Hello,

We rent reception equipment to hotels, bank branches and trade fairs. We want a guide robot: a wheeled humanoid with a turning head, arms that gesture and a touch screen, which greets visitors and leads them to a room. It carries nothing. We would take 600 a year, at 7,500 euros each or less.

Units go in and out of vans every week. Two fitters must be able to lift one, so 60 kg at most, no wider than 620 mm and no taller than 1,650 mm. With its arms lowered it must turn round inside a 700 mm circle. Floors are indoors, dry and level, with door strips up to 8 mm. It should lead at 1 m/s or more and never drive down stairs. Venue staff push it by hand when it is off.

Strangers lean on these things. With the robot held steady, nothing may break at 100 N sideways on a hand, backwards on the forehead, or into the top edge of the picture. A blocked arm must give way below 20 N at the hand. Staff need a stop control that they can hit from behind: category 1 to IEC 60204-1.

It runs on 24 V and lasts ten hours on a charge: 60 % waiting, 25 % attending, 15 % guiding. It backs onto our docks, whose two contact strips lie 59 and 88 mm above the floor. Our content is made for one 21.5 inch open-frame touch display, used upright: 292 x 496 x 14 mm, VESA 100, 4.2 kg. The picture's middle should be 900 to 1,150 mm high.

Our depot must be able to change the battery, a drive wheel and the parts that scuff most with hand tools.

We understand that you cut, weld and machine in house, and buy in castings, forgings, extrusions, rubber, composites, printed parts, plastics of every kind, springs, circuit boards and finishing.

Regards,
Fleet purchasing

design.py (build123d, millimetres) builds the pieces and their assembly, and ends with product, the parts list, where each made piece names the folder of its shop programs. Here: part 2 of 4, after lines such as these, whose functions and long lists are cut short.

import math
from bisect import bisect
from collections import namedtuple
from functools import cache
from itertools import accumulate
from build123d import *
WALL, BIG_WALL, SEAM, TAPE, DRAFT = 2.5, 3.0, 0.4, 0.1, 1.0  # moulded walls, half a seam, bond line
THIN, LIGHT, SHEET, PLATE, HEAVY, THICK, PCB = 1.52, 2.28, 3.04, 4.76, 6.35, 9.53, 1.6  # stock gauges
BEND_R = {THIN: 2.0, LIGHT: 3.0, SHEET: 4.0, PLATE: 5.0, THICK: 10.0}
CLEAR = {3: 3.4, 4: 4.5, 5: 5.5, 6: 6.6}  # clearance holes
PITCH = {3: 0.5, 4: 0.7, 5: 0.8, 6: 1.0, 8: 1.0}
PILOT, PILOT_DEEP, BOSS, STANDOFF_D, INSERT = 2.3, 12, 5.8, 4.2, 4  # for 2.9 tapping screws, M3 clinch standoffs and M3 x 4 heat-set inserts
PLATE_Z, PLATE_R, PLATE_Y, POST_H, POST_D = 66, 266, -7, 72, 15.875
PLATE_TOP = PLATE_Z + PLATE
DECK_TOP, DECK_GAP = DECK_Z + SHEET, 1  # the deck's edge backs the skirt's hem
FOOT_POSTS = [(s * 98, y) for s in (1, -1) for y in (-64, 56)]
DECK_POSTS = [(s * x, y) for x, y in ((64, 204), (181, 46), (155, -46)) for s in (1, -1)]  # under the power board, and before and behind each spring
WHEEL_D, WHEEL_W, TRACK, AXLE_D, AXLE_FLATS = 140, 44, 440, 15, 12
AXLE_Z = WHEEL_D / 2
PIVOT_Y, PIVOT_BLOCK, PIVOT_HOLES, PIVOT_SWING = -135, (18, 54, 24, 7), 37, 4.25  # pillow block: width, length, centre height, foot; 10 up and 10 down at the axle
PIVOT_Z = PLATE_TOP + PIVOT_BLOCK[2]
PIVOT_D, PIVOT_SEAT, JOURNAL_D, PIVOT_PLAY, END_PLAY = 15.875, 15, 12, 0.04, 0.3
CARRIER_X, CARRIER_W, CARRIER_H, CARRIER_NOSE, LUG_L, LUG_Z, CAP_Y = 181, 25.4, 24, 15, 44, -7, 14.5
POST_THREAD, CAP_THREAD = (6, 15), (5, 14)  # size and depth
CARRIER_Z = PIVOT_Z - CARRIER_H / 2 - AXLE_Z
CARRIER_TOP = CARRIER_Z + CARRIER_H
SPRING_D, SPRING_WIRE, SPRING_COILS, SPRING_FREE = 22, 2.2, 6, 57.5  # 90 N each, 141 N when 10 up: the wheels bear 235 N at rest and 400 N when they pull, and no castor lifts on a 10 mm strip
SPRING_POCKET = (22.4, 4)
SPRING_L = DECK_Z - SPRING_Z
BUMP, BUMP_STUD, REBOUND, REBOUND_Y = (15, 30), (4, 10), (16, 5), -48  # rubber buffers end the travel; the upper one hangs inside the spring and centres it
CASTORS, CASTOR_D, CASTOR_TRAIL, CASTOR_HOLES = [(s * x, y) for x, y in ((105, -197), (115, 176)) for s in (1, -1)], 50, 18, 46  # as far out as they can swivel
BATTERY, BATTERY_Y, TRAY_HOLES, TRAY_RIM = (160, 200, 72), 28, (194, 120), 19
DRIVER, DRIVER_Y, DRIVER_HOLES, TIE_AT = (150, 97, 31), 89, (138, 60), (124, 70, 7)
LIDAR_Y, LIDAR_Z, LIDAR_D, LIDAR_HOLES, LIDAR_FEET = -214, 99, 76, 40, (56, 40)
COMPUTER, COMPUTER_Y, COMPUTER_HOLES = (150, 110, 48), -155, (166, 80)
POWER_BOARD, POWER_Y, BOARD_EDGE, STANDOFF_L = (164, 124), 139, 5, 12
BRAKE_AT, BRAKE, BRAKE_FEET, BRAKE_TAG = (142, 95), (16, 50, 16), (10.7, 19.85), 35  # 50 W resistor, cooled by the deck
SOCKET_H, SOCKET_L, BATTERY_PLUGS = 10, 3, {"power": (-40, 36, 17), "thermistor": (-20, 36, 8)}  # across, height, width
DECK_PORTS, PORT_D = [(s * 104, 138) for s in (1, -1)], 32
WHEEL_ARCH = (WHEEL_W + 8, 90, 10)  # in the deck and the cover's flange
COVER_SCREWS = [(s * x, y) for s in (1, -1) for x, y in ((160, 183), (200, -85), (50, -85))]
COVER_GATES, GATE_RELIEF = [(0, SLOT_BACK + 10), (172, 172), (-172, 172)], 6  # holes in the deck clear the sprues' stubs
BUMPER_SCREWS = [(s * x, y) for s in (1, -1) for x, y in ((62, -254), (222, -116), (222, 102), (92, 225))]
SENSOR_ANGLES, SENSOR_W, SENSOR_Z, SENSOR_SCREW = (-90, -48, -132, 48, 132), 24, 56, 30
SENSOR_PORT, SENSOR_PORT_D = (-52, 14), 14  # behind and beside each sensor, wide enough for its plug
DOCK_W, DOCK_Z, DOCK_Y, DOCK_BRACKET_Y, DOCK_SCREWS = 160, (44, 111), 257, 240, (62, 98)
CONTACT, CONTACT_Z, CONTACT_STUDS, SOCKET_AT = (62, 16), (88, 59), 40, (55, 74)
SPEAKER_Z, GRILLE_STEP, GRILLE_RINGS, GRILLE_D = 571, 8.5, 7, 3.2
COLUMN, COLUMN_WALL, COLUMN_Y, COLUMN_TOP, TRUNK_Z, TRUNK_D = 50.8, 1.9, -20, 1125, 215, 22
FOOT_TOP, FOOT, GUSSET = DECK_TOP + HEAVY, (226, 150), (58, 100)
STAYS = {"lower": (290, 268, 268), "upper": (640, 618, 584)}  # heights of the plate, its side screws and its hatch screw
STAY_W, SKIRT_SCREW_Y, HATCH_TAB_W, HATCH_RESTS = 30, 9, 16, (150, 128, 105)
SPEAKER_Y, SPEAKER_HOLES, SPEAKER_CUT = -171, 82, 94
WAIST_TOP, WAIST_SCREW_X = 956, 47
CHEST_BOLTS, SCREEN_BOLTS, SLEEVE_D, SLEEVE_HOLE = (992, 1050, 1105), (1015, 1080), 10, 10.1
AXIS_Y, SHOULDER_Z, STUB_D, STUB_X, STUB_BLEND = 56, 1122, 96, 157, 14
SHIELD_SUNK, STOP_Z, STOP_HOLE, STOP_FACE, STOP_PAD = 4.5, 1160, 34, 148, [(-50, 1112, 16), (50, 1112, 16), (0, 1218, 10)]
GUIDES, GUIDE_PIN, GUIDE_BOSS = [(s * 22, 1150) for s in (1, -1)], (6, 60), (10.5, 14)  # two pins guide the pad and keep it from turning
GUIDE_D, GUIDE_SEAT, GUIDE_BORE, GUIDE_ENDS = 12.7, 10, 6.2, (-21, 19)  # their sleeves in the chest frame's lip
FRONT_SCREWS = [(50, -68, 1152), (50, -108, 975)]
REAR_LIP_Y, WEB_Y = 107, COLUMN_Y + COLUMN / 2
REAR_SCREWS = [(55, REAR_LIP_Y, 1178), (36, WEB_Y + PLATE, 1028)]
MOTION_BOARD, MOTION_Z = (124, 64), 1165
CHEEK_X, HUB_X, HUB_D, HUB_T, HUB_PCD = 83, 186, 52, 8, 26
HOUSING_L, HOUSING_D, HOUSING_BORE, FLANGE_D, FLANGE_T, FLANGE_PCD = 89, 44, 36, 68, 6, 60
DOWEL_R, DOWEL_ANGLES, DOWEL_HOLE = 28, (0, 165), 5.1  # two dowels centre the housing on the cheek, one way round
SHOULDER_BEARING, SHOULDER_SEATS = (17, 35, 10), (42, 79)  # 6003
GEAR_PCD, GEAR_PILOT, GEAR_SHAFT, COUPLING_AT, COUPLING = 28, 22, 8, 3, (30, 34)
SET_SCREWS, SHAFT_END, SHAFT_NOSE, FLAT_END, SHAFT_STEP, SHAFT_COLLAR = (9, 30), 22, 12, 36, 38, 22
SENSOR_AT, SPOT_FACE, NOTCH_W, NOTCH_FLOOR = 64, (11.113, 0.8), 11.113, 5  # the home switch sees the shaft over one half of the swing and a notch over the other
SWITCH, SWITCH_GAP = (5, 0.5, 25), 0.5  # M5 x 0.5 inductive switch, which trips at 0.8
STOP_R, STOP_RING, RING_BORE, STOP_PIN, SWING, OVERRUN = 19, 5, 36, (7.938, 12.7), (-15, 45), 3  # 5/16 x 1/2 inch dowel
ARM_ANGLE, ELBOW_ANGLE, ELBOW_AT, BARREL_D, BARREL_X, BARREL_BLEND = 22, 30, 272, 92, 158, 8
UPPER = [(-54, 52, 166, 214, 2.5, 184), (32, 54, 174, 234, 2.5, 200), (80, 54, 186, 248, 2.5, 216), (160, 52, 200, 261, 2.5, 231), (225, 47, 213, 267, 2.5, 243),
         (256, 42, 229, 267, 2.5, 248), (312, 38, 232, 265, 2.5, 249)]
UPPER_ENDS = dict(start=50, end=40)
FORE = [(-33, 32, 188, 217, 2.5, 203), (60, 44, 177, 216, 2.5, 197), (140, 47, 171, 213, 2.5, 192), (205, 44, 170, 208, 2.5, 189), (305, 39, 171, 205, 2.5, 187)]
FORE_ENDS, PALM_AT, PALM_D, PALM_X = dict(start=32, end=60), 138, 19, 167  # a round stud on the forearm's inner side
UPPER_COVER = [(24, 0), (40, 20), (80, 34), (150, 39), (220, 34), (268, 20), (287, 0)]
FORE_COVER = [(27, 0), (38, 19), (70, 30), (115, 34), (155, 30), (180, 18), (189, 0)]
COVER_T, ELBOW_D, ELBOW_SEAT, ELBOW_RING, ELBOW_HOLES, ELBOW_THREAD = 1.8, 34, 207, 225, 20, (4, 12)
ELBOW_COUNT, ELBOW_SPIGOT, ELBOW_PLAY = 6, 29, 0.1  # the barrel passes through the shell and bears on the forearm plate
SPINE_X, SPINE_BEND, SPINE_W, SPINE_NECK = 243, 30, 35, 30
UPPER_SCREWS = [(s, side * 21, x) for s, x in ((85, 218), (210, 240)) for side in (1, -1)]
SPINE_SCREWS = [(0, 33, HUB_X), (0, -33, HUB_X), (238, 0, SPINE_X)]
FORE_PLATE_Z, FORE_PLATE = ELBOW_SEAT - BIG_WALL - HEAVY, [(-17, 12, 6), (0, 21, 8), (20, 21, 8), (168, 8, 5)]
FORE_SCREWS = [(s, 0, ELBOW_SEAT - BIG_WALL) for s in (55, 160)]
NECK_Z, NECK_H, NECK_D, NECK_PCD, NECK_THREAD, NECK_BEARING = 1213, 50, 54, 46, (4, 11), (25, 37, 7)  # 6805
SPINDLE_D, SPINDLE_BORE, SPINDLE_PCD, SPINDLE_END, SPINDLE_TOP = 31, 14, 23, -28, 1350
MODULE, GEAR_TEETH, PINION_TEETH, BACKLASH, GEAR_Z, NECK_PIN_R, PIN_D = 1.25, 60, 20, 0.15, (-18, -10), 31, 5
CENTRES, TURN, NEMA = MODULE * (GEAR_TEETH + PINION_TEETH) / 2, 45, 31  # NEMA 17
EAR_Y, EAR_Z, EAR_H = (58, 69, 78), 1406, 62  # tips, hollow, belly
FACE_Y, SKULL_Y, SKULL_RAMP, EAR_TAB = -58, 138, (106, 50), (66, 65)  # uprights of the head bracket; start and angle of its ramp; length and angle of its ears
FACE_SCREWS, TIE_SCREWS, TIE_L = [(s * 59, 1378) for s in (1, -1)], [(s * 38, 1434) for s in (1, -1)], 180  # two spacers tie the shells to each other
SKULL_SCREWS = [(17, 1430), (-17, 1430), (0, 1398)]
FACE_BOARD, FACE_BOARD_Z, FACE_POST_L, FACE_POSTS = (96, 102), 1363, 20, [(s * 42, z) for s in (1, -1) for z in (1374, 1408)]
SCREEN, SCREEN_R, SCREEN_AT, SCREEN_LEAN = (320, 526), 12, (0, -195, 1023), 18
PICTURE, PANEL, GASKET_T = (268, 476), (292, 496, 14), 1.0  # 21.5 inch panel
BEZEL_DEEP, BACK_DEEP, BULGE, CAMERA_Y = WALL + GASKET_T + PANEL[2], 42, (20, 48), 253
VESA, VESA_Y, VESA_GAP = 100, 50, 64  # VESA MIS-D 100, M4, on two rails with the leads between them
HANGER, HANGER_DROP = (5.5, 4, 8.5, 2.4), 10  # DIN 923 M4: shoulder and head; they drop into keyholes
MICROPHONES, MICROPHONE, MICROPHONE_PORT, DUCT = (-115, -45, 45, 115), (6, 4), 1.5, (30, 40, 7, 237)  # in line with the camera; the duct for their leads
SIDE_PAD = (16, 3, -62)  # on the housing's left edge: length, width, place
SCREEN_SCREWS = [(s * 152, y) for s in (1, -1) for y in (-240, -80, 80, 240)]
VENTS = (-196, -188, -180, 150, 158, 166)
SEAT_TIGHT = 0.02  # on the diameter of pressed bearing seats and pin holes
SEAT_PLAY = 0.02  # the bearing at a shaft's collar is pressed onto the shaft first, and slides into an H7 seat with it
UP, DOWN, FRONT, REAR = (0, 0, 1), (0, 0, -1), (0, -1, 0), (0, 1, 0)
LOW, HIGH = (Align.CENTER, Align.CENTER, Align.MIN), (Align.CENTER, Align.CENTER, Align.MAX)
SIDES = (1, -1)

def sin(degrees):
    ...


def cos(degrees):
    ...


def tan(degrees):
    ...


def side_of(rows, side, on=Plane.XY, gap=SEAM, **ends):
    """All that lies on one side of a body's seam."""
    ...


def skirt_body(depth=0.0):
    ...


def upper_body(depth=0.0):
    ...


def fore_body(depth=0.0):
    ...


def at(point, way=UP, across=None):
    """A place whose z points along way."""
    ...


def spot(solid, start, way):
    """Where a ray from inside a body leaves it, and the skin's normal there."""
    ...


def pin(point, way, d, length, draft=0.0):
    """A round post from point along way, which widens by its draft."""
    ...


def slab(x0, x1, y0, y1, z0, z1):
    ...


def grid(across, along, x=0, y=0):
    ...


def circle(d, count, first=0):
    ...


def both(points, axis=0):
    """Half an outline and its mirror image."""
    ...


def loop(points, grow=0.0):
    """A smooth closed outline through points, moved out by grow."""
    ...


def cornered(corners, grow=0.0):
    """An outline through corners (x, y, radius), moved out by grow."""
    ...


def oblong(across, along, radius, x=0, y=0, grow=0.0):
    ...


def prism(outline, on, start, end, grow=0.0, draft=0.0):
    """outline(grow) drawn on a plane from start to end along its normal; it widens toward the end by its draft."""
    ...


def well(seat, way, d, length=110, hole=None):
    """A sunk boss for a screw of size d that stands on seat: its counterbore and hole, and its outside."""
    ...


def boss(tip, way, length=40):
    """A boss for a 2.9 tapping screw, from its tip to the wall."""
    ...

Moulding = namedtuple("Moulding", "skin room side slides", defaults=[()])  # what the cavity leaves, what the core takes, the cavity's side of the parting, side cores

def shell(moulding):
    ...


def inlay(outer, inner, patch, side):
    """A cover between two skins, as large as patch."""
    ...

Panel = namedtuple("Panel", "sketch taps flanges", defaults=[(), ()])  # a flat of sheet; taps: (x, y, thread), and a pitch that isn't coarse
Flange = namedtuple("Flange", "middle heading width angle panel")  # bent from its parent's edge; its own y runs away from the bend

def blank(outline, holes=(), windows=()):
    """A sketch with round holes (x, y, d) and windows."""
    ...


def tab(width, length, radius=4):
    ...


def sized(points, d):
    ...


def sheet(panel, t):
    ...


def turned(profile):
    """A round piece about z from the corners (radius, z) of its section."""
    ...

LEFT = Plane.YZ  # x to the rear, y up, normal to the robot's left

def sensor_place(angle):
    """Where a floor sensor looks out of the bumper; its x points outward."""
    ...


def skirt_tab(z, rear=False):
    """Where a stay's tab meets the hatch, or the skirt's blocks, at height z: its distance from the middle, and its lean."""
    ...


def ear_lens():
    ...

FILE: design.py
@cache
def make_ear_lens_left():
    return shell(ear_lens())


def make_ear_lens_right():
    return mirror(make_ear_lens_left(), Plane.YZ)


# ---------------------------------------------------------------- arms: x runs down the arm, z outward from the robot's middle
def cover_patch(outline, grow=0.0):
    return prism(lambda g: loop(both(outline, 1), g), Plane.XY, 190, 275, grow, 0.6)


def outer_shell(form, outline, screws):
    """Skin and room of an arm's outer shell: a recess for its cover, with sunk bosses in it."""
    wells = [well(seat, UP, 3, 45) for seat in screws]
    with BuildPart() as skin:
        add(form())
        add(cover_patch(outline) - form(COVER_T + TAPE), mode=Mode.SUBTRACT)
        add([cut for cuts, _ in wells for cut in cuts], mode=Mode.SUBTRACT)
    with BuildPart() as room:
        add(form(WALL))
        add(cover_patch(outline, 1.5) - form(COVER_T + 2.2), mode=Mode.SUBTRACT)
        add([outside for _, outside in wells], mode=Mode.SUBTRACT)
    return skin.part, room.part


def parting(rows, side, screws, ends):
    """One side of an arm's seam; the bosses cross it to meet each other."""
    return side_of(rows, side, **ends) + [pin((x, y, z - 10), UP, 14, 16) for x, y, z in screws]


@cache
def upper_arm_outer():
    return Moulding(*outer_shell(upper_body, UPPER_COVER, UPPER_SCREWS), parting(UPPER, 1, UPPER_SCREWS, UPPER_ENDS))


@cache
def upper_arm_inner():
    with BuildPart() as skin:
        add(upper_body())
        add(pin((0, 0, BARREL_X), UP, BARREL_D, 25, DRAFT))
        fillet(skin.edges(Select.NEW), BARREL_BLEND)
        add(pin((0, 0, BARREL_X + WALL + 1), DOWN, HUB_D + 4, 5, 3), mode=Mode.SUBTRACT)
        add(pin((ELBOW_AT, 0, SPINE_X - 1), DOWN, ELBOW_D + 1, 25, DRAFT), mode=Mode.SUBTRACT)
    with BuildPart() as room:
        add(upper_body(WALL))
        add(pin((0, 0, BARREL_X + WALL), UP, BARREL_D - 2 * WALL, 23, DRAFT))
        fillet(room.edges(Select.NEW), BARREL_BLEND + WALL)
        add([boss(tip, DOWN) for tip in UPPER_SCREWS + SPINE_SCREWS], mode=Mode.SUBTRACT)
    return Moulding(skin.part, room.part, parting(UPPER, -1, UPPER_SCREWS, UPPER_ENDS))


@cache
def upper_arm_cover():
    return inlay(upper_body(), upper_body(COVER_T), cover_patch(UPPER_COVER, -SEAM), side_of(UPPER, 1, **UPPER_ENDS))


@cache
def forearm_outer():
    outer, inner = outer_shell(fore_body, FORE_COVER, FORE_SCREWS)
    with BuildPart() as skin:
        add(outer)
        add([pin((0, 0, ELBOW_SEAT), UP, ELBOW_D + 0.4, 14, DRAFT), pin((0, 0, ELBOW_SEAT - 4), UP, ELBOW_SPIGOT + 0.2, 5, DRAFT)], mode=Mode.SUBTRACT)
    with BuildPart() as room:
        add(inner)
        add(pin((0, 0, ELBOW_SEAT - BIG_WALL), UP, ELBOW_D + 4, 15, DRAFT), mode=Mode.SUBTRACT)
    return Moulding(skin.part, room.part, side_of(FORE, 1, **FORE_ENDS))


@cache
def forearm_inner():
    tips = [(x, y, FORE_PLATE_Z) for x, y, _ in FORE_SCREWS]
    with BuildPart() as skin:
        add(pin((PALM_AT, 0, PALM_X), UP, PALM_D, 10, 3))
        fillet(skin.faces().sort_by(Axis.Z)[0].edges(), 2)
        add(fore_body())
    with BuildPart() as room:
        add([fore_body(WALL), pin((PALM_AT, 0, PALM_X + WALL), UP, PALM_D - 2 * WALL, 10, 3)])
        add([boss(tip, DOWN) for tip in tips], mode=Mode.SUBTRACT)
    return Moulding(skin.part, room.part, parting(FORE, -1, tips, FORE_ENDS))


@cache
def forearm_cover():
    return inlay(fore_body(), fore_body(COVER_T), cover_patch(FORE_COVER, -SEAM), side_of(FORE, 1, **FORE_ENDS))


def make_upper_arm_outer():
    return shell(upper_arm_outer())


def make_upper_arm_inner():
    return shell(upper_arm_inner())


def make_upper_arm_cover():
    return shell(upper_arm_cover())


def make_forearm_outer():
    return shell(forearm_outer())


def make_forearm_inner():
    return shell(forearm_inner())


def make_forearm_cover():
    return shell(forearm_cover())


# ---------------------------------------------------------------- screen housing: y runs up the screen, z out of its face
def screen_outline(grow=0.0):
    return oblong(*SCREEN, SCREEN_R, grow=grow)


@cache
def screen_bezel():
    with BuildPart() as skin:
        add(prism(screen_outline, Plane.XY, 0, -BEZEL_DEEP - 2, -0.3, DRAFT))
        fillet(skin.faces().sort_by(Axis.Z)[-1].edges(), 3)
        add(prism(lambda g: oblong(SIDE_PAD[1], SIDE_PAD[0], 1, SCREEN[0] / 2 - 0.3, SIDE_PAD[2], g), Plane.XY, -5, -BEZEL_DEEP - 2, draft=DRAFT))  # it runs on to the parting
        add(prism(lambda g: oblong(*PICTURE, 1, grow=g), Plane.XY, -WALL - 1, 1, 0.3, 15), mode=Mode.SUBTRACT)
        add([pin((0, CAMERA_Y, -WALL), UP, 6.3, 5, DRAFT), *(pin((x, CAMERA_Y, -WALL), UP, MICROPHONE_PORT, 5, DRAFT) for x in MICROPHONES)], mode=Mode.SUBTRACT)
    with BuildPart() as room:
        add(prism(screen_outline, Plane.XY, -WALL, -BEZEL_DEEP - 4, -0.3 - WALL, DRAFT))
        add([boss((x, y, -BEZEL_DEEP), UP, 16) for x, y in SCREEN_SCREWS], mode=Mode.SUBTRACT)
        for x, y, w, h in [(s * (PANEL[0] / 2 + 1.1), k * 160, 1.4, 30) for s in SIDES for k in SIDES] + [(s * 90, k * (PANEL[1] / 2 + 1.1), 30, 1.4) for s in SIDES for k in SIDES]:
            add(prism(lambda g: oblong(w, h, 0.3, x, y, g), Plane.XY, -9, -WALL + 1, draft=0.6), mode=Mode.SUBTRACT)  # ribs that locate the panel
    return Moulding(skin.part, room.part, slab(-300, 300, -400, 400, -BEZEL_DEEP + SEAM, 100))


def make_screen_bezel():
    return shell(screen_bezel())


@cache
def screen_back():
    def bulge(inset):
        rim, top = (oblong(SCREEN[0] - 2 * b, SCREEN[1] - 2 * b, 8, grow=-inset * 0.4) for b in BULGE)
        return Solid.make_loft([Pos(0, 0, inset - BEZEL_DEEP - WALL) * rim, Pos(0, 0, inset - BACK_DEEP) * top], ruled=True)

    def duct(wall):
        wide, long, deep, y = DUCT
        return prism(lambda g: oblong(wide, long, 2, 0, y, g), Plane.XY, -BEZEL_DEEP - deep - wall, 1 - BEZEL_DEEP - wall, wall, 3)

    with BuildPart() as skin:
        add(prism(screen_outline, Plane.XY, -BEZEL_DEEP - WALL, -BEZEL_DEEP + 2, -0.1, DRAFT))
        add([bulge(0), duct(WALL)])
    with BuildPart() as room:
        add(slab(-300, 300, -400, 400, -BEZEL_DEEP, 0))
        add([bulge(WALL), duct(0)])
        add(prism(lambda g: oblong(VESA + 32, VESA + 32, 6, 0, VESA_Y, g), Plane.XY, -BACK_DEEP - 1, WALL + 1 - BACK_DEEP, draft=3))
        add([pin((x, y, -BEZEL_DEEP - 4), UP, CLEAR[3], 5) for x, y in SCREEN_SCREWS])
        add([prism(lambda g: oblong(60, 3, 1, s * 55, y, g), Plane.XY, -BACK_DEEP - 1, WALL + 1 - BACK_DEEP, draft=3) for s in SIDES for y in VENTS])
    return Moulding(skin.part, room.part, slab(-300, 300, -400, 400, -100, -BEZEL_DEEP))


def make_screen_back():
    return shell(screen_back())


# ---------------------------------------------------------------- chassis
POSTS, SPRINGS = FOOT_POSTS + DECK_POSTS, [(s * CARRIER_X, 0) for s in SIDES]
SEAT_START, SEAT_END = CARRIER_X - CARRIER_W / 2, CARRIER_X + CARRIER_W / 2 + 1  # along the cross shaft
BLOCK_X, PIVOT_END = SEAT_END + END_PLAY + PIVOT_BLOCK[0] / 2, SEAT_END + PIVOT_BLOCK[0] + 1
PIVOT_SCREWS = grid(2 * BLOCK_X, PIVOT_HOLES, 0, PIVOT_Y)
CASTOR_SCREWS = [p for x, y in CASTORS for p in grid(CASTOR_HOLES, CASTOR_HOLES, x, y)]
TRAY_SCREWS, LIDAR_SCREWS = grid(*TRAY_HOLES, 0, BATTERY_Y), grid(2 * LIDAR_FEET[0], LIDAR_FEET[1], 0, LIDAR_Y)
DRIVER_SCREWS = grid(*DRIVER_HOLES[::-1], 0, DRIVER_Y)
DOCK_FEET = [(s * 32, 219) for s in SIDES]
BRAKE_SCREWS = [(BRAKE_AT[0] + s * BRAKE_FEET[0], BRAKE_AT[1] + s * BRAKE_FEET[1]) for s in SIDES]


def board_holes(size, x=0, y=0):
    return grid(size[0] - 2 * BOARD_EDGE, size[1] - 2 * BOARD_EDGE, x, y)


POWER_HOLES = board_holes(POWER_BOARD) + [(0, s * (POWER_BOARD[1] / 2 - BOARD_EDGE)) for s in SIDES]
POWER_POSTS = [(x, POWER_Y + y) for x, y in POWER_HOLES]


def beside_sensor(angle, x, y):
    """A point in a floor sensor's own axes; y counts away from the robot's middle plane."""
    return tuple((sensor_place(angle) * Pos(x, y * (-1 if 0 < angle < 90 or angle < -90 else 1), 0)).position)[:2]


SENSOR_PORTS = [(0, LIDAR_Y + 58), *(beside_sensor(a, *SENSOR_PORT) for a in SENSOR_ANGLES[1:])]


@cache
def bottom_plate():
    with BuildSketch() as outline:
        with Locations((0, PLATE_Y)):
            Circle(PLATE_R)
        for s in SIDES:
            bays = [((TRACK - WHEEL_W) / 2 - 4, WHEEL_D + 12), (SEAT_START - 4, LUG_L + 12), (SEAT_START - 32, 24)]  # for the wheel, the carrier's lug and the motor's lead
            add([Face(oblong(200, long, 6, s * (start + 100))) for start, long in bays], mode=Mode.SUBTRACT)
        add(Face(oblong(DOCK_W + 10, 60, 6, 0, DOCK_BRACKET_Y + 29.5)), mode=Mode.SUBTRACT)
    holes = sized(POSTS, CLEAR[6]) + sized(SENSOR_PORTS, SENSOR_PORT_D)
    taps = sized([beside_sensor(a, -SENSOR_SCREW, 0) for a in SENSOR_ANGLES], 3) + sized(CASTOR_SCREWS + BUMPER_SCREWS + TRAY_SCREWS + DOCK_FEET + LIDAR_SCREWS, 4) + sized(PIVOT_SCREWS, 5)
    hatches = [oblong(BATTERY[0] + 7, BATTERY[1] + 7, 3, 0, BATTERY_Y), oblong(LIDAR_D + 12, LIDAR_D + 4, 6, 0, LIDAR_Y)]  # battery and lidar come out from below
    return Panel(blank(outline.sketch.face().outer_wire(), holes, [*hatches, oblong(110, 44, 15, 0, 168)]), taps)


def make_bottom_plate():
    return sheet(bottom_plate(), PLATE)


def deck():
    hem = [Vector(x, y) * (spot(skirt_body(BIG_WALL), (0, 0, DECK_TOP), (x, y, 0))[0].dot(Vector(x, y)) - DECK_GAP) for x, y in circle(2, 16)]
    outline = Wire([Edge.make_three_point_arc(hem[k], hem[k + 1], hem[(k + 2) % 16]) for k in range(0, 16, 2)])
    holes = sized(POSTS, CLEAR[6]) + sized(COVER_SCREWS, CLEAR[3]) + sized(DECK_PORTS, PORT_D) + sized(POWER_POSTS, STANDOFF_D)
    arches = [oblong(*WHEEL_ARCH, s * TRACK / 2) for s in SIDES]
    return Panel(blank(outline, holes + sized(COVER_GATES, GATE_RELIEF), arches), sized(grid(*COMPUTER_HOLES, 0, COMPUTER_Y) + BRAKE_SCREWS, 3) + sized(SPRINGS, BUMP_STUD[0]))


def make_deck():
    return sheet(deck(), SHEET)


def tapped_hole(mouth, way, d, depth):
    """A blind thread at its major diameter, with the tap drill running on by three pitches."""
    core, drilled = (d - PITCH[d]) / 2, depth + 3 * PITCH[d]
    return at(mouth, way) * turned([(0, 0), (d / 2, 0), (d / 2, depth), (core, depth), (core, drilled), (0, drilled + 0.6 * core)])


def make_post():
    with BuildPart() as part:
        Cylinder(POST_D / 2, POST_H, align=LOW)
        chamfer(part.edges().filter_by(GeomType.CIRCLE), 0.5)
        add([tapped_hole((0, 0, 0), UP, *POST_THREAD), tapped_hole((0, 0, POST_H), DOWN, *POST_THREAD)], mode=Mode.SUBTRACT)
    return part.part


def make_pivot_shaft():
    journal, seat = (JOURNAL_D - PIVOT_PLAY) / 2, (PIVOT_SEAT - PIVOT_PLAY) / 2
    end = [(0, PIVOT_END), (journal - 0.5, PIVOT_END), (journal, PIVOT_END - 0.5), (journal, SEAT_END), (seat - 0.5, SEAT_END), (seat, SEAT_END - 0.5), (seat, SEAT_START), (PIVOT_D / 2, SEAT_START)]
    with BuildPart() as part:
        add(turned(end + [(r, -z) for r, z in end[::-1]]))
        add([pin((-PIVOT_D, 0, s * CARRIER_X), (1, 0, 0), PIN_HOLE, 2 * PIVOT_D) for s in SIDES], mode=Mode.SUBTRACT)
    return part.part


CARRIER_ENDS = (PIVOT_Y - CARRIER_NOSE, LUG_L / 2)


def make_wheel_carrier():
    """A trailing arm; its origin lies on the wheel's axle."""
    with BuildPart() as part:
        with Locations((0, sum(CARRIER_ENDS) / 2, CARRIER_Z)):
            Box(CARRIER_W, CARRIER_ENDS[1] - CARRIER_ENDS[0], CARRIER_H, align=LOW)
        with Locations((0, 0, LUG_Z)):
            Box(CARRIER_W, LUG_L, CARRIER_Z - LUG_Z, align=LOW)
        with Locations((0, 0, AXLE_D / 2)):
            Box(CARRIER_W, AXLE_FLATS + 0.1, AXLE_D, align=HIGH, mode=Mode.SUBTRACT)  # the axle's flats take the motor's torque
        with Locations(at((CARRIER_W / 2, PIVOT_Y, PIVOT_Z - AXLE_Z), (1, 0, 0))):
            Hole(PIVOT_SEAT / 2)
        with Locations((0, 0, CARRIER_TOP)):
            Hole(SPRING_POCKET[0] / 2, SPRING_POCKET[1])
        with Locations((0, PIVOT_Y, CARRIER_TOP)):
            Hole(PIN_HOLE / 2)
        add([tapped_hole((0, s * CAP_Y, LUG_Z), UP, *CAP_THREAD) for s in SIDES], mode=Mode.SUBTRACT)
    return part.part


def axle_cap():
    return Panel(blank(oblong(CARRIER_W, LUG_L + 2, 3), [(0, s * CAP_Y, CLEAR[5]) for s in SIDES]))


def make_axle_cap():
    return sheet(axle_cap(), PLATE)


def make_spring():
    return ring(SPRING_D - 2 * SPRING_WIRE, SPRING_D, SPRING_L)


def hat(inside, height, width, foot, top_holes, foot_holes):
    """A hat section of thin sheet: its crown lies on z = 0 and its feet stand height lower."""
    r = BEND_R[THIN]
    leg, start = height - 2 * r - THIN, inside / 2 + THIN + r
    feet = Panel(blank(tab(width, foot), [(y, x - start, CLEAR[4]) for x, y in foot_holes]))
    legs = Panel(blank(tab(width, leg, 0)), flanges=[Flange((0, leg), 90, width, 90, feet)])
    return Panel(blank(oblong(inside - 2 * r, width, 0), top_holes), flanges=[Flange((s * (inside / 2 - r), 0), 90 - s * 90, width, -90, legs) for s in SIDES])


def battery_tray():
    """Its rims stand in the bottom plate's opening, and its four ears are screwed on from below."""
    x, y = (size / 2 + 0.4 - BEND_R[LIGHT] for size in BATTERY[:2])
    reach, ear = TRAY_HOLES[0] / 2 + 9, TRAY_HOLES[1] / 2
    quarter = [(x, ear - 14, 0), (reach, ear - 14, 5), (reach, ear + 14, 5), (x, ear + 14, 0), (x, y, 5)]
    half = [(a, -b, r) for a, b, r in quarter[::-1]] + quarter
    rims = [Flange((a * x, b * y), heading, width, 90, Panel(blank(tab(width, TRAY_RIM)))) for a, b, heading, width in ((1, 0, 0, 80), (-1, 0, 180, 80), (0, 1, 90, 120), (0, -1, 270, 120))]
    return Panel(blank(cornered(half + [(-a, b, r) for a, b, r in half[::-1]]), sized(grid(*TRAY_HOLES), CLEAR[4])), flanges=rims)


def make_battery_tray():
    return sheet(battery_tray(), LIGHT)


def lidar_bracket():
    return hat(80, LIDAR_Z - PLATE_Z, 60, 20, sized(grid(LIDAR_HOLES, LIDAR_HOLES), CLEAR[3]), [(LIDAR_FEET[0], s * LIDAR_FEET[1] / 2) for s in SIDES])


def make_lidar_bracket():
    return sheet(lidar_bracket(), THIN)


def dock_bracket():
    back, width, (x, z) = BEND_R[THIN] + THIN, 88, DOCK_SCREWS
    high = z - PLATE_TOP - back
    half = [(width / 2, 0, 0), (width / 2, 12, 3), (x + 7, high - 7, 4), (x + 7, high + 7, 4)]
    upright = Panel(blank(cornered(half + [(-a, b, r) for a, b, r in half[::-1]]), [(s * x, high, CLEAR[3]) for s in SIDES], [oblong(56, 14, 5, 0, 14)]))
    foot = cornered([(-width / 2, -30, 4), (width / 2, -30, 4), (width / 2, -back, 0), (-width / 2, -back, 0)])
    return Panel(blank(foot, [(x, y - DOCK_BRACKET_Y, CLEAR[4]) for x, y in DOCK_FEET]), flanges=[Flange((0, -back), 90, width, 90, upright)])


def make_dock_bracket():
    return sheet(dock_bracket(), THIN)


def dock_contact():
    return Panel(blank(oblong(*CONTACT, 3), [(s * CONTACT_STUDS / 2, 0, 3) for s in SIDES]))


def make_dock_contact():
    return sheet(dock_contact(), LIGHT)


# ---------------------------------------------------------------- column weldment and chest
def column_window():
    return oblong(COLUMN + 0.4, COLUMN + 0.4, 3, 0, COLUMN_Y)


def make_column():
    with BuildPart() as part:
        with BuildSketch():
            RectangleRounded(COLUMN, COLUMN, 2 * COLUMN_WALL)
            RectangleRounded(COLUMN - 2 * COLUMN_WALL, COLUMN - 2 * COLUMN_WALL, COLUMN_WALL, mode=Mode.SUBTRACT)
        extrude(amount=COLUMN_TOP - FOOT_TOP)
        add([pin((0, -COLUMN, z - FOOT_TOP), REAR, SLEEVE_HOLE, 2 * COLUMN) for z in CHEST_BOLTS], mode=Mode.SUBTRACT)
        add([pin((-COLUMN, 0, z - FOOT_TOP), (1, 0, 0), SLEEVE_HOLE, 2 * COLUMN) for z in SCREEN_BOLTS], mode=Mode.SUBTRACT)
        add(pin((0, 0, TRUNK_Z - FOOT_TOP), REAR, TRUNK_D, COLUMN), mode=Mode.SUBTRACT)
    return part.part


def column_foot():
    return Panel(blank(oblong(*FOOT, 12, 0, sum(y for _, y in FOOT_POSTS) / 4), sized(FOOT_POSTS, CLEAR[6]) + [(0, COLUMN_Y, 20)]))


def make_column_foot():
    return sheet(column_foot(), HEAVY)


def gusset():
    long, high = GUSSET
    return Panel(blank(Wire.make_polygon([(8, 0), (long, 0), (long, 10), (10, high), (0, high), (0, 8)])))


def make_gusset():
    return sheet(gusset(), SHEET)


def stay(level):
    """A plate round the column whose tabs, bent down along the skirt, take its screws and the hatch's."""
    plate_z, side_z, hatch_z = STAYS[level]
    r = BEND_R[SHEET]

    def leaning(z, rear, width, taps):
        reach, lean = skirt_tab(z, rear)
        rise = z - plate_z + r
        edge = reach - (r + SHEET - rise * sin(lean)) / cos(lean)
        along = (reach - edge) * sin(lean) - rise * cos(lean)
        return edge, lean - 90, Panel(blank(tab(width, along + 7, 3)), [(x, along, 3) for x in taps])

    x, side_angle, side_tab = leaning(side_z, False, STAY_W, (SKIRT_SCREW_Y, -SKIRT_SCREW_Y))
    y, rear_angle, rear_tab = leaning(hatch_z, True, HATCH_TAB_W, (0,))
    flanges = [*(Flange((s * x, 0), 90 - s * 90, STAY_W, side_angle, side_tab) for s in SIDES), Flange((0, y), 90, HATCH_TAB_W, rear_angle, rear_tab)]
    half = [(55, COLUMN_Y - 42), (x - 20, -STAY_W / 2), (x, -STAY_W / 2), (x, STAY_W / 2), (x - 20, STAY_W / 2), (26, 30), (HATCH_TAB_W / 2, y - 20), (HATCH_TAB_W / 2, y)]
    if level == "upper":
        front, middle = SPEAKER_Y + r + SHEET, plate_z - r - SPEAKER_Z
        baffle = Panel(blank(tab(110, middle + 55, 8), [(0, middle, SPEAKER_CUT)]), sized(grid(SPEAKER_HOLES, SPEAKER_HOLES, 0, middle), 3))
        half.insert(0, (55, front))
        flanges.append(Flange((0, front), 270, 110, -90, baffle))
    else:  # a shelf for the wheel driver, and fingers that back the hatch's sides and the skirt beside them
        w, rests = DRIVER[1] / 2 + 3.5, [(a, round(spot(skirt_body(BIG_WALL), (a, 0, plate_z + SHEET), REAR)[0].Y - 0.8, 1)) for a in HATCH_RESTS]
        half[5:6] = [(w, 30), (w, 112), *rests, (w, 136), (w, DRIVER_Y + DRIVER[0] / 2 + 4)]
    return Panel(blank(Wire.make_polygon(half + [(-a, b) for a, b in half[::-1]]), windows=[column_window()]), sized(DRIVER_SCREWS, 3) * (level == "lower"), flanges)


def make_lower_stay():
    return sheet(stay("lower"), SHEET)


def make_upper_stay():
    return sheet(stay("upper"), SHEET)

def waist_plate():
    half = [(33, COLUMN_Y - 35, 6), (56, COLUMN_Y - 12, 6), (56, COLUMN_Y + 12, 6), (33, COLUMN_Y + 35, 6)]
    return Panel(blank(cornered(half + [(-x, y, r) for x, y, r in half[::-1]]), windows=[column_window()]), [(s * WAIST_SCREW_X, COLUMN_Y, 4) for s in SIDES])


def make_waist_plate():
    return sheet(waist_plate(), PLATE)


MID_SWING = ARM_ANGLE + sum(SWING) / 2
SETBACK, CHEST_SETBACK = (BEND_R[t] + t for t in (SHEET, PLATE))
WEB = Plane((0, WEB_Y, SHOULDER_Z), x_dir=(-1, 0, 0), z_dir=REAR)
WEB_PORTS, WEB_PORT_D = [(s * 48, -16) for s in SIDES], 22


def chest_frame():
    """A web on the column's back, with a cheek for each shoulder, a shelf for the neck and a lip for the stop button."""
    half, top, axis = CHEEK_X - CHEST_SETBACK, NECK_Z - CHEST_SETBACK - SHOULDER_Z, AXIS_Y - WEB_Y - CHEST_SETBACK
    shelf_l = REAR_LIP_Y - WEB_Y - 2 * CHEST_SETBACK

    def cheek(side):
        holes = [(0, axis, GEAR_PILOT + 0.2), *((x, axis + y, CLEAR[3]) for x, y in circle(GEAR_PCD, 4, 45))]
        holes += [(side * DOWEL_R * cos(MID_SWING + side * a), axis - DOWEL_R * sin(MID_SWING + side * a), DOWEL_HOLE) for a in DOWEL_ANGLES]
        taps = [(side * x, axis - y, 4) for x, y in circle(FLANGE_PCD, 4, MID_SWING + 45)]
        return Flange((side * half, 0), 90 - side * 90, 76, 90, Panel(blank(tab(76, axis + 37, 10), holes), taps))

    drop = lambda z: top + SHOULDER_Z - z
    holes = [(0, drop(STOP_Z), 22.3), *((x, drop(z), GUIDE_SEAT) for x, z in GUIDES)]  # 22 mm push button
    lip = Panel(blank(tab(134, drop(STOP_Z) + 21, 8), holes), [(s * REAR_SCREWS[0][0], drop(REAR_SCREWS[0][2]), 4) for s in SIDES])
    holes = [(0, axis, SPINDLE_D), (-CENTRES, axis, GEAR_PILOT + 0.2), *sized(grid(NEMA, NEMA, -CENTRES, axis), CLEAR[3]), *((x, axis + y, CLEAR[4]) for x, y in circle(NECK_PCD, 4, 45))]
    with BuildSketch() as slot:  # the stop pin of the neck gear runs in it
        with Locations((0, axis)):
            SlotArc(Edge.make_circle(NECK_PIN_R, start_angle=-TURN - OVERRUN + 1, end_angle=TURN + OVERRUN - 1), PIN_D + 1)
    shelf = Panel(blank(tab(2 * half - 2, shelf_l, 0), holes, [slot.sketch.face().outer_wire()]), [(0, axis + NECK_PIN_R, *SWITCH[:2])], [Flange((0, shelf_l), 90, 134, 90, lip)])
    side = [(26, CHEST_BOLTS[0] - 14 - SHOULDER_Z), (46, -108), (46, -80), (44, -54), (half - 6, -38), (half, -38), (half, top)]
    holes = [(0, z - SHOULDER_Z, CLEAR[6]) for z in CHEST_BOLTS] + sized(WEB_PORTS, WEB_PORT_D) + sized(board_holes(MOTION_BOARD, 0, MOTION_Z - SHOULDER_Z), STANDOFF_D)
    web = blank(Wire.make_polygon(side + [(-x, y) for x, y in side[::-1]]), holes)
    return Panel(web, [(s * REAR_SCREWS[1][0], REAR_SCREWS[1][2] - SHOULDER_Z, 4) for s in SIDES], [cheek(1), cheek(-1), Flange((0, top), 90, 2 * half - 2, 90, shelf)])


def make_chest_frame():
    return sheet(chest_frame(), PLATE)


GUIDE_TIGHT, GUIDE_TAIL = 0.04, 9.5


def make_stop_guide():
    """Its shoulder lies on z = 0."""
    (front, rear), seat, bore = GUIDE_ENDS, (GUIDE_SEAT + GUIDE_TIGHT) / 2, GUIDE_BORE / 2
    return turned([(bore, front), (GUIDE_TAIL / 2 - 0.3, front), (GUIDE_TAIL / 2, front + 0.3), (GUIDE_TAIL / 2, -PLATE - 1), (seat, -PLATE), (seat, 0), (GUIDE_D / 2, 0),
                   (GUIDE_D / 2, rear - 0.3), (GUIDE_D / 2 - 0.3, rear), (bore + 0.5, rear), (bore, rear - 0.5)])


FACE = Plane(SCREEN_AT, x_dir=(1, 0, 0), z_dir=(0, -cos(SCREEN_LEAN), sin(SCREEN_LEAN)))


def screen_bracket(side):
    """A plate on the column's flank with an ear for the display and two tabs for the torso's front; its x is the robot's y on the left, -y on the right."""
    flat = lambda y, z: (side * y, z - SHOULDER_Z)
    edge = lambda along: flat(*tuple(FACE.from_local_coords((0, VESA_Y + along, -BACK_DEEP - SETBACK)))[1:])
    out = lambda x: x - COLUMN / 2 - SETBACK
    with BuildSketch() as keyhole:
        with Locations((side * (HANGER_DROP - VESA) / 2, out(VESA / 2))):
            SlotCenterToCenter(HANGER_DROP, HANGER[0] + 0.3)
            with Locations((side * HANGER_DROP / 2, 0)):
                Circle(HANGER[2] / 2 + 0.5)
    ear = Panel(blank(tab(VESA + 20, out(VESA / 2) + 9), [(side * VESA / 2, out(VESA / 2), CLEAR[4])], [keyhole.sketch.face().outer_wire()]))
    flanges = [Flange(edge(0), 90 + side * (90 - SCREEN_LEAN), VESA + 20, 90, ear)]
    flanges += [Flange(flat(y + SETBACK, z), 90 + side * 90, 22, 90, Panel(blank(tab(22, out(x) + 9)), [(0, out(x), 3)])) for x, y, z in FRONT_SCREWS]
    (_, high_y, high_z), (_, low_y, low_z) = ((x, y + SETBACK, z) for x, y, z in FRONT_SCREWS)
    corners = [flat(0, 1000), flat(0, 1098), flat(-38, 1128), flat(-42, high_z + 11), flat(high_y, high_z + 11), flat(high_y, high_z - 11), flat(high_y, 1119), edge(VESA / 2 + 10), edge(-VESA / 2 - 10),
               flat(low_y, 995), flat(low_y, low_z - 11), flat(-60, low_z - 11)]
    return Panel(blank(Wire.make_polygon(corners[::side]), [(*flat(COLUMN_Y, z), CLEAR[6]) for z in SCREEN_BOLTS]), flanges=flanges)


def make_screen_bracket_left():
    return sheet(screen_bracket(1), SHEET)


def make_screen_bracket_right():
    return sheet(screen_bracket(-1), SHEET)


# ---------------------------------------------------------------- shoulder and arm; z runs outward from the cheek
HUB_END = HUB_X - CHEEK_X
STOP_ANGLE = (SWING[1] - SWING[0]) / 2 + OVERRUN
ACCESS_D, CENTRE_DEEP, GROOVE = 17, 2.5, (16.2, 1.1)  # DIN 471 17 x 1
HOUSING_DOWELS, PIN_HOLE = [(DOWEL_R * cos(a), DOWEL_R * sin(a)) for a in DOWEL_ANGLES], PIN_D - SEAT_TIGHT


def make_shoulder_housing():
    seat, slip = (SHOULDER_BEARING[1] - SEAT_TIGHT) / 2, (SHOULDER_BEARING[1] + SEAT_PLAY) / 2
    (inner, outer), end = SHOULDER_SEATS, HOUSING_L + STOP_RING
    with BuildPart() as part:
        add(turned([(HOUSING_BORE / 2, 0), (FLANGE_D / 2, 0), (FLANGE_D / 2, FLANGE_T), (HOUSING_D / 2, FLANGE_T), (HOUSING_D / 2, end - 0.5), (HOUSING_D / 2 - 0.5, end),
                    (RING_BORE / 2, end), (RING_BORE / 2, HOUSING_L), (slip, HOUSING_L - 0.5), (slip, outer), (seat - 2, outer), (seat - 2, inner + SHOULDER_BEARING[2]),
                    (seat, inner + SHOULDER_BEARING[2]), (seat, inner - 1), (HOUSING_BORE / 2, inner - 2)]))
        add([pin((x, y, 0), UP, d, FLANGE_T) for x, y, d in sized(circle(FLANGE_PCD, 4, 45), CLEAR[4]) + sized(HOUSING_DOWELS, PIN_HOLE)], mode=Mode.SUBTRACT)
        with BuildSketch(Plane.XY.offset(HOUSING_L)):  # the hub's stop pin runs in this gap
            SlotArc(Edge.make_circle(STOP_R, start_angle=-STOP_ANGLE, end_angle=STOP_ANGLE), STOP_PIN[0])
        extrude(amount=STOP_RING, mode=Mode.SUBTRACT)
        add([pin((0, 0, SET_SCREWS[1]), (-1, 0, 0), ACCESS_D, HOUSING_D), pin((0, 0, SENSOR_AT), (-1, 0, 0), SWITCH[0], HOUSING_D)], mode=Mode.SUBTRACT)
        add(pin((SPOT_FACE[1] - HOUSING_D / 2, 0, SENSOR_AT), (-1, 0, 0), SPOT_FACE[0], 2), mode=Mode.SUBTRACT)  # for the switch's nut
    return part.part


def make_shoulder_shaft():
    r, nose, clip, hub = SHOULDER_BEARING[0] / 2, SHAFT_NOSE / 2, SHOULDER_SEATS[0], HUB_END - HUB_T
    with BuildPart() as part:
        add(turned([(0, SHAFT_END + CENTRE_DEEP), (CENTRE_DEEP * tan(30), SHAFT_END), (nose - 0.5, SHAFT_END), (nose, SHAFT_END + 0.5), (nose, SHAFT_STEP), (r - 0.5, SHAFT_STEP), (r, SHAFT_STEP + 0.5),
                    (r, clip - GROOVE[1]), (GROOVE[0] / 2, clip - GROOVE[1]), (GROOVE[0] / 2, clip), (r, clip), (r, HOUSING_L),
                    (SHAFT_COLLAR / 2, HOUSING_L), (SHAFT_COLLAR / 2, hub), (HUB_D / 2, hub), (HUB_D / 2, HUB_END), (0, HUB_END)]))
        add(slab(-r, 1 - nose, -r, r, SHAFT_END, FLAT_END), mode=Mode.SUBTRACT)  # for the set screw
        with BuildSketch(LEFT.offset(-NOTCH_FLOOR)):  # its end passes the home switch at mid swing
            with Locations((NOTCH_W, SENSOR_AT)):
                SlotOverall(2 * NOTCH_W, NOTCH_W)
        extrude(amount=-r, mode=Mode.SUBTRACT)
        add([*(pin((x, y, hub), UP, 4, HUB_T) for x, y in circle(HUB_PCD, 4, 45)), pin((STOP_R, 0, hub), UP, STOP_PIN[0] - SEAT_TIGHT, HUB_T)], mode=Mode.SUBTRACT)
    return part.part


def arm_spine():
    r, slope = BEND_R[THICK], 20
    ramp = (SPINE_X - HUB_X - (2 * r + THICK) * (1 - cos(slope))) / sin(slope)
    start = SPINE_BEND + (2 * r + THICK) * sin(slope) + ramp * cos(slope)
    elbow, w = ELBOW_AT - start, SPINE_W / 2
    edge = [(w, 0, 0), (w, 3, 0), (SPINE_NECK / 2, 10, 0), (SPINE_NECK / 2, elbow - 26, 0), (ELBOW_D / 2, elbow - 16, 0), (ELBOW_D / 2, elbow + ELBOW_D / 2, 15)]
    outline = cornered(edge + [(-x, y, k) for x, y, k in edge[::-1]])
    end = Panel(blank(outline, [(0, SPINE_SCREWS[2][0] - start, CLEAR[3]), *((y, elbow + x, CLEAR[4]) for x, y in circle(ELBOW_HOLES, ELBOW_COUNT, ELBOW_ANGLE))]))
    middle = Panel(blank(tab(SPINE_W, ramp, 0)), flanges=[Flange((0, ramp), 90, SPINE_W, -slope, end)])
    half = [(-HUB_D / 2, -16, 8), (-7, -40, 6), (7, -40, 6), (SPINE_BEND - 4, -w, 0), (SPINE_BEND, -w, 0)]
    root = blank(cornered(half + [(x, -y, k) for x, y, k in half[::-1]]), sized(circle(HUB_PCD, 4, 45), CLEAR[4]) + [(x, y, CLEAR[3]) for x, y, _ in SPINE_SCREWS[:2]])
    return Panel(root, flanges=[Flange((SPINE_BEND, 0), 0, SPINE_W, slope, middle)])


def make_arm_spine():
    return sheet(arm_spine(), THICK)


def forearm_plate():
    """It carries the forearm's shells from the elbow barrel."""
    outline = cornered([(x, -y, r) for x, y, r in FORE_PLATE] + FORE_PLATE[::-1])
    return Panel(blank(outline, sized(circle(ELBOW_HOLES, ELBOW_COUNT), CLEAR[4]) + [(x, y, CLEAR[3]) for x, y, _ in FORE_SCREWS]))


def make_forearm_plate():
    return sheet(forearm_plate(), HEAVY)


BARREL_L, BARREL_STEP = SPINE_X - ELBOW_SEAT + BIG_WALL, BIG_WALL + ELBOW_PLAY


def make_elbow_barrel():
    r, spigot = ELBOW_D / 2, ELBOW_SPIGOT / 2
    with BuildPart() as part:
        add(turned([(0, 0), (spigot - 0.5, 0), (spigot, 0.5), (spigot, BARREL_STEP), (r, BARREL_STEP), (r, BARREL_L - 0.5), (r - 0.5, BARREL_L), (0, BARREL_L)]))
        add([tapped_hole((x, y, z), way, *ELBOW_THREAD) for x, y in circle(ELBOW_HOLES, ELBOW_COUNT) for z, way in ((0, UP), (BARREL_L, DOWN))], mode=Mode.SUBTRACT)
    return part.part


# ---------------------------------------------------------------- neck; z runs up from the chest frame's shelf
SPINDLE_L, SPINDLE_FLAT, HUB_SCREW_Z = SPINDLE_TOP - NECK_Z, 11.7, -23
PINION_END, PINION_SCREW_Z, TARGET_H = -26, -22, 2  # the home switch's target stands so far over the gear
GEAR_HUB, GEAR_NOSE, PINION_HUB, MOTOR_SHAFT = 40, 28, 16, 5
GEAR_BORE, PINION_BORE = NECK_BEARING[0] + 0.05, MOTOR_SHAFT + 0.02
NECK_BORE, NECK_SEATS = 34, (NECK_BEARING[1] - SEAT_TIGHT, NECK_BEARING[1] + SEAT_PLAY)  # the lower and the upper seat


def make_neck_housing():
    wide = NECK_BEARING[2]
    lower, upper = ([(NECK_BORE / 2, wide), (d / 2, wide), (d / 2, 0.5), (d / 2 + 0.5, 0), (NECK_D / 2, 0)] for d in NECK_SEATS)
    with BuildPart() as part:
        add(turned(lower + [(r, NECK_H - z) for r, z in upper[::-1]]))
        add([*(tapped_hole((x, y, 0), UP, *NECK_THREAD) for x, y in circle(NECK_PCD, 4, 45)), *(tapped_hole((x, y, NECK_H), DOWN, *NECK_THREAD) for x, y in circle(NECK_PCD, 2))], mode=Mode.SUBTRACT)
    return part.part


def make_neck_spindle():
    r = NECK_BEARING[0] / 2
    with BuildPart() as part:
        add(turned([(SPINDLE_BORE / 2, SPINDLE_END), (r - 0.5, SPINDLE_END), (r, SPINDLE_END + 0.5), (r, NECK_H), (GEAR_NOSE / 2, NECK_H), (GEAR_NOSE / 2, NECK_H + 2),
                    (SPINDLE_D / 2, NECK_H + 2), (SPINDLE_D / 2, SPINDLE_L), (SPINDLE_BORE / 2, SPINDLE_L)]))
        add(slab(-r - 1, -SPINDLE_FLAT, -r, r, SPINDLE_END, GEAR_Z[0]), mode=Mode.SUBTRACT)
        add([tapped_hole((x, y, SPINDLE_L), DOWN, *NECK_THREAD) for x, y in circle(SPINDLE_PCD, 4, 45)], mode=Mode.SUBTRACT)
    return part.part


def teeth(count):
    """Involute spur teeth of 20 degrees, with one tooth on +x."""
    pitch = MODULE * count / 2
    base, tip, root = pitch * cos(20), pitch + MODULE, pitch - 1.25 * MODULE
    involute = lambda r: math.degrees(math.tan(a := math.acos(min(base / r, 1))) - a)
    half = lambda r: 90 / count - math.degrees(BACKLASH / 2 / pitch) + involute(pitch) - involute(r)
    polar = lambda r, a: Vector(r * cos(a), r * sin(a))
    radii = [root, *(max(root, base) + (tip - max(root, base)) * k / 4 for k in range(1, 5))]
    edges = []
    for a in (360 * k / count for k in range(count)):
        rising, falling = [polar(r, a - half(r)) for r in radii], [polar(r, a + half(r)) for r in radii[::-1]]
        edges += [Edge.make_spline(rising), Edge.make_three_point_arc(rising[-1], polar(tip, a), falling[0]), Edge.make_spline(falling),
                  Edge.make_three_point_arc(falling[-1], polar(root, a + 180 / count), polar(root, a + 360 / count - half(root)))]
    return Face(Wire(edges))


GEAR_PINS = [(-NECK_PIN_R, 0), (0, NECK_PIN_R)]  # the stop pin and the home sensor's target


def make_neck_gear():
    with BuildPart() as part:
        extrude(Pos(0, 0, GEAR_Z[0]) * teeth(GEAR_TEETH), GEAR_Z[1] - GEAR_Z[0], dir=UP)
        add([pin((0, 0, SPINDLE_END), UP, GEAR_HUB, GEAR_Z[0] - SPINDLE_END), pin((0, 0, 0), DOWN, GEAR_NOSE, -GEAR_Z[1])])
        add([pin((0, 0, 0), DOWN, GEAR_BORE, 30), pin((0, 0, HUB_SCREW_Z), (-1, 0, 0), 5, GEAR_HUB), *(pin((x, y, 0), DOWN, PIN_HOLE, 20) for x, y in GEAR_PINS)], mode=Mode.SUBTRACT)
    return part.part


def make_neck_pinion():
    with BuildPart() as part:
        extrude(Pos(0, 0, GEAR_Z[0] - 1) * teeth(PINION_TEETH), GEAR_Z[1] - GEAR_Z[0] + 2, dir=UP)
        add(pin((0, 0, PINION_END), UP, PINION_HUB, GEAR_Z[0] - 1 - PINION_END))
        add([pin((0, 0, 0), DOWN, PINION_BORE, 30), pin((0, 0, PINION_SCREW_Z), (1, 0, 0), 3, PINION_HUB)], mode=Mode.SUBTRACT)
    return part.part


LAMP_HOLE, SKULL_PORT = 5.1, 13


def head_bracket():
    back, wide = SETBACK, 36
    rise = lambda z: z - SPINDLE_TOP - back
    front, rear, slope = FACE_Y + back - AXIS_Y, SKULL_RAMP[0] - AXIS_Y, SKULL_RAMP[1]
    ramp = (SKULL_Y - SKULL_RAMP[0] - back) / cos(slope)
    half = [(wide, 0, 0), (66, 9, 5), (66, 54, 10), (44, 85, 6)]
    holes = [(x, rise(z), STANDOFF_D) for x, z in FACE_POSTS] + [(x, rise(z), SKULL_PORT) for x, z in SKULL_SCREWS] + [(x, rise(z), CLEAR[3]) for x, z in TIE_SCREWS]
    face = Panel(blank(cornered(half + [(-x, y, r) for x, y, r in half[::-1]]), holes), [(x, rise(z), 3) for x, z in FACE_SCREWS])
    above = lambda z: rise(z) - ramp * sin(slope)
    upright = Panel(blank(tab(48, above(SKULL_SCREWS[0][1]) + 7), [(x, above(z), CLEAR[3]) for x, z in SKULL_SCREWS]))
    skull = Panel(blank(tab(48, ramp, 0)), flanges=[Flange((0, ramp), 90, 48, 90 - slope, upright)])
    ear = Panel(blank(tab(14, EAR_TAB[0]), [(0, EAR_TAB[0] - 7, LAMP_HOLE)]))
    edge = [(wide, front), (wide, 32), (24, rear)]
    base = blank(Wire.make_polygon(edge + [(-x, y) for x, y in edge[::-1]]), [(0, 0, SPINDLE_BORE + 0.5), *sized(circle(SPINDLE_PCD, 4, 45), CLEAR[4])])
    ears = [Flange((s * wide, EAR_Y[1] + 4 - AXIS_Y), 90 - s * 90, 14, EAR_TAB[1], ear) for s in SIDES]
    return Panel(base, flanges=[*ears, Flange((0, front), 270, 2 * wide, 90, face), Flange((0, rear), 90, 48, slope, skull)])


def make_head_bracket():
    return sheet(head_bracket(), SHEET)


# ---------------------------------------------------------------- bare boards
FACE_OUTLINE = [(-24, -FACE_BOARD[1] / 2), (24, -FACE_BOARD[1] / 2), (FACE_BOARD[0] / 2, -14), (FACE_BOARD[0] / 2, FACE_BOARD[1] / 2), (-FACE_BOARD[0] / 2, FACE_BOARD[1] / 2), (-FACE_BOARD[0] / 2, -14)]
FACE_HOLES, BOARD_HOLE = [(x, z - FACE_BOARD_Z) for x, z in FACE_POSTS], 3.2
POWER_PLUGS = {"dock": (-66, 46), "socket": (-66, 30), "thermistor": (-37, 54), "battery": (-21, 50), "switch": (24, 50), "brake": (24, 33), "wheels": (60, -30),
               **{f"floor {k + 1}": (-77, 14 - 11 * k) for k in range(len(SENSOR_ANGLES))},
               "computer": (-58, -55), "screen": (-43, -55), "trunk": (-22, -55), "bus": (13, -55), "ring": (24, -55), "dock sensor": (36, -55), "skirt": (54, -55)}
FUSE_AT = (0.5, 47)
POWER_PEGS = [(*FUSE_AT, 2.4), *((POWER_PLUGS[name][0] + s * half, POWER_PLUGS[name][1] - 3, 3) for name, half in (("switch", 8), ("wheels", 10.9)) for s in SIDES)]  # of the fuse holder and the Mega-Fit sockets
MOTION_PLUGS = {"trunk": (0, -25), "left motor": (43, -25), "right motor": (-43, -25), "left home": (27, -25), "right home": (-27, -25), "neck motor": (43, 25), "neck home": (27, 25),
                "head": (12, 25), "stop": (-43, 25)}
FACE_PLUGS = {"neck": (0, 44), "left ear": (39, -5), "right ear": (-39, -5)}


def board(outline, holes, pegs=()):
    with BuildPart() as part:
        extrude(blank(outline, [*sized(holes, BOARD_HOLE), *pegs]), PCB, dir=UP)
    return part.part


def make_power_board():
    return board(oblong(*POWER_BOARD, 0), POWER_HOLES, POWER_PEGS)


def make_motion_board():
    return board(oblong(*MOTION_BOARD, 0), board_holes(MOTION_BOARD))


def make_face_board():
    return board(Wire.make_polygon(FACE_OUTLINE), FACE_HOLES)


# ---------------------------------------------------------------- bought parts
def ring(inside, outside, high):
    return turned([(inside / 2, 0), (outside / 2, 0), (outside / 2, high), (inside / 2, high)])


def headed(d, length, head, key, deep):
    """A screw from the corners of its head, with a hexagon socket."""
    with BuildPart() as part:
        add(turned([(0, -length), (d / 2 - 0.12 * d, -length), (d / 2, 0.12 * d - length), *head, (0, head[-1][1])]))
        with BuildSketch(Plane.XY.offset(head[-1][1])):
            RegularPolygon(key / 2, 6, major_radius=False)
        extrude(amount=-deep, mode=Mode.SUBTRACT)
    return part.part


@cache
def cap_screw(d, length):  # ISO 4762
    r = {4: 3.5, 5: 4.25, 6: 5}[d]
    return headed(d, length, [(d / 2, 0), (r, 0), (r, 0.9 * d), (0.9 * r, d)], d - 1, 0.55 * d)


@cache
def button_screw(d, length):  # ISO 7380
    r, high = {3: 2.85, 4: 3.8, 5: 4.75, 6: 5.25}[d], 0.55 * d
    return headed(d, length, [(d / 2, 0), (r, 0), (r, 0.15 * high), (0.9 * r, 0.4 * high), (0.45 * r, high)], {3: 2, 4: 2.5, 5: 3, 6: 4}[d], 0.6 * high)


def make_flush_screw(length):  # ISO 10642 M3
    return headed(3, length, [(1.5, -1.86), (3.36, 0)], 2, 1.1)


def set_screw(d, length):  # ISO 4026
    return headed(d, length, [(d / 2, 0)], d / 2, d / 2)


@cache
def tapping_screw(length=13):
    with BuildPart() as part:
        add(turned([(0, -length), (0.3, -length), (1.45, 2.3 - length), (1.45, 0), (2.75, 0), (2.75, 1.4), (1.8, 2.4), (0, 2.4)]))
        with Locations((0, 0, 2.4)):
            Box(2.8, 0.6, 1.3, align=HIGH, mode=Mode.SUBTRACT)
            Box(0.6, 2.8, 1.3, align=HIGH, mode=Mode.SUBTRACT)
    return part.part


def nut(d, flats_, high):
    with BuildPart() as part:
        with BuildSketch():
            RegularPolygon(flats_ / 2, 6, major_radius=False)
            Circle(d / 2, mode=Mode.SUBTRACT)
        extrude(amount=high)
    return part.part


def dowel(d, length):
    return turned([(0, 0), (0.4 * d, 0), (d / 2, 0.1 * d), (d / 2, length - 0.1 * d), (0.4 * d, length), (0, length)])


def bearing_rings(bore, outside, wide, split_at):
    """The inner and the outer ring, with their edge breaks."""
    halves = [(split_at / 2, 0), (bore / 2 + 0.3, 0), (bore / 2, 0.3)], [(split_at / 2 + 0.1, 0), (outside / 2 - 0.3, 0), (outside / 2, 0.3)]
    return [turned(half + [(r, wide - z) for r, z in half[::-1]]) for half in halves]


def make_hub_stator():
    with BuildPart() as part:
        add([pin((-12, 0, 0), (1, 0, 0), 104, 24), pin((SEAT_START - TRACK / 2, 0, 0), (1, 0, 0), AXLE_D, 70)])
        add([slab(-60, -25, *sorted((s * AXLE_FLATS / 2, s * 10)), -10, 10) for s in SIDES], mode=Mode.SUBTRACT)
    return part.part


def make_hub_wheel():
    r, w = WHEEL_D / 2, WHEEL_W / 2
    with BuildPart() as part:
        add(Rot(0, 90, 0) * turned([(7.55, -w), (16, -w), (18, 2 - w), (55, 2 - w), (57, -w), (r, -w), (r, w), (57, w), (55, w - 2), (18, w - 2), (16, w), (0, w), (0, 18.1), (7.55, 18.1),
                                    (7.55, 14), (52.5, 14), (52.5, -14), (7.55, -14)]))
        fillet([e for e in part.edges().filter_by(GeomType.CIRCLE) if e.radius > r - 0.1], 9)
    return part.part


def make_castor_plate():
    with BuildPart() as part:
        extrude(blank(oblong(60, 60, 6), sized(grid(CASTOR_HOLES, CASTOR_HOLES), CLEAR[4])), 2.5, dir=DOWN)
        add(turned([(0, -2.5), (20, -2.5), (20, -5.95), (5, -5.95), (5, -9.05), (10, -9.05), (10, -12), (0, -12)]))
    return part.part


def make_castor_fork():
    axle = CASTOR_D / 2 - PLATE_Z
    with BuildPart() as part:
        add(Pos(0, 0, -9) * ring(10.1, 42, 3))
        for x in (-13, 11):
            extrude(LEFT.offset(x) * Face(cornered([(-16, -7, 0), (CASTOR_TRAIL - 5, axle - 9, 6), (CASTOR_TRAIL + 9, axle - 5, 6), (16, -7, 0)])), 2, dir=(1, 0, 0))
        add(pin((-14, CASTOR_TRAIL, axle), (1, 0, 0), 7.9, 28))
    return part.part


def make_castor_wheel():
    r = CASTOR_D / 2
    return turned([(4, -10.9), (8, -10.9), (8, -10), (r - 3, -10), (r, -7), (r, 7), (r - 3, 10), (8, 10), (8, 10.9), (4, 10.9)])


def socket(point, way, wide):
    """The shroud of a keyed socket on an upright face"""
    with BuildPart() as part:
        with BuildSketch(Plane(point, x_dir=(1, 0, 0), z_dir=way)):
            Rectangle(wide + 2, SOCKET_H + 2)
            Rectangle(wide, SOCKET_H, mode=Mode.SUBTRACT)
        extrude(amount=SOCKET_L)
    return part.part


def make_battery():
    with BuildPart() as part:
        Box(*BATTERY, align=LOW)
        fillet(part.edges(), 4)
        add([socket((x, BATTERY[1] / 2, z), REAR, wide) for x, z, wide in BATTERY_PLUGS.values()])
    return part.part


def case_plug(size, plug):
    return plug[0], plug[1] * size[1] / 2, size[2] / 2


def flanged_case(size, holes, ear, plugs):
    """An electronics case with fins, sockets and a flange for its four screws."""
    with BuildPart() as part:
        extrude(blank(oblong(holes[0] + 12, size[1], 3), sized(grid(*holes), CLEAR[3])), ear, dir=UP)
        Box(holes[0] - 14, size[1], size[2], align=LOW)
        with Locations((0, 0, size[2])):
            with GridLocations(9, 1, int(holes[0] / 9) - 3, 1):
                Box(4, size[1] - 16, 3, align=HIGH, mode=Mode.SUBTRACT)
        add([socket(case_plug(size, plug), (0, plug[1], 0), plug[2]) for plug in plugs.values()])
    return part.part
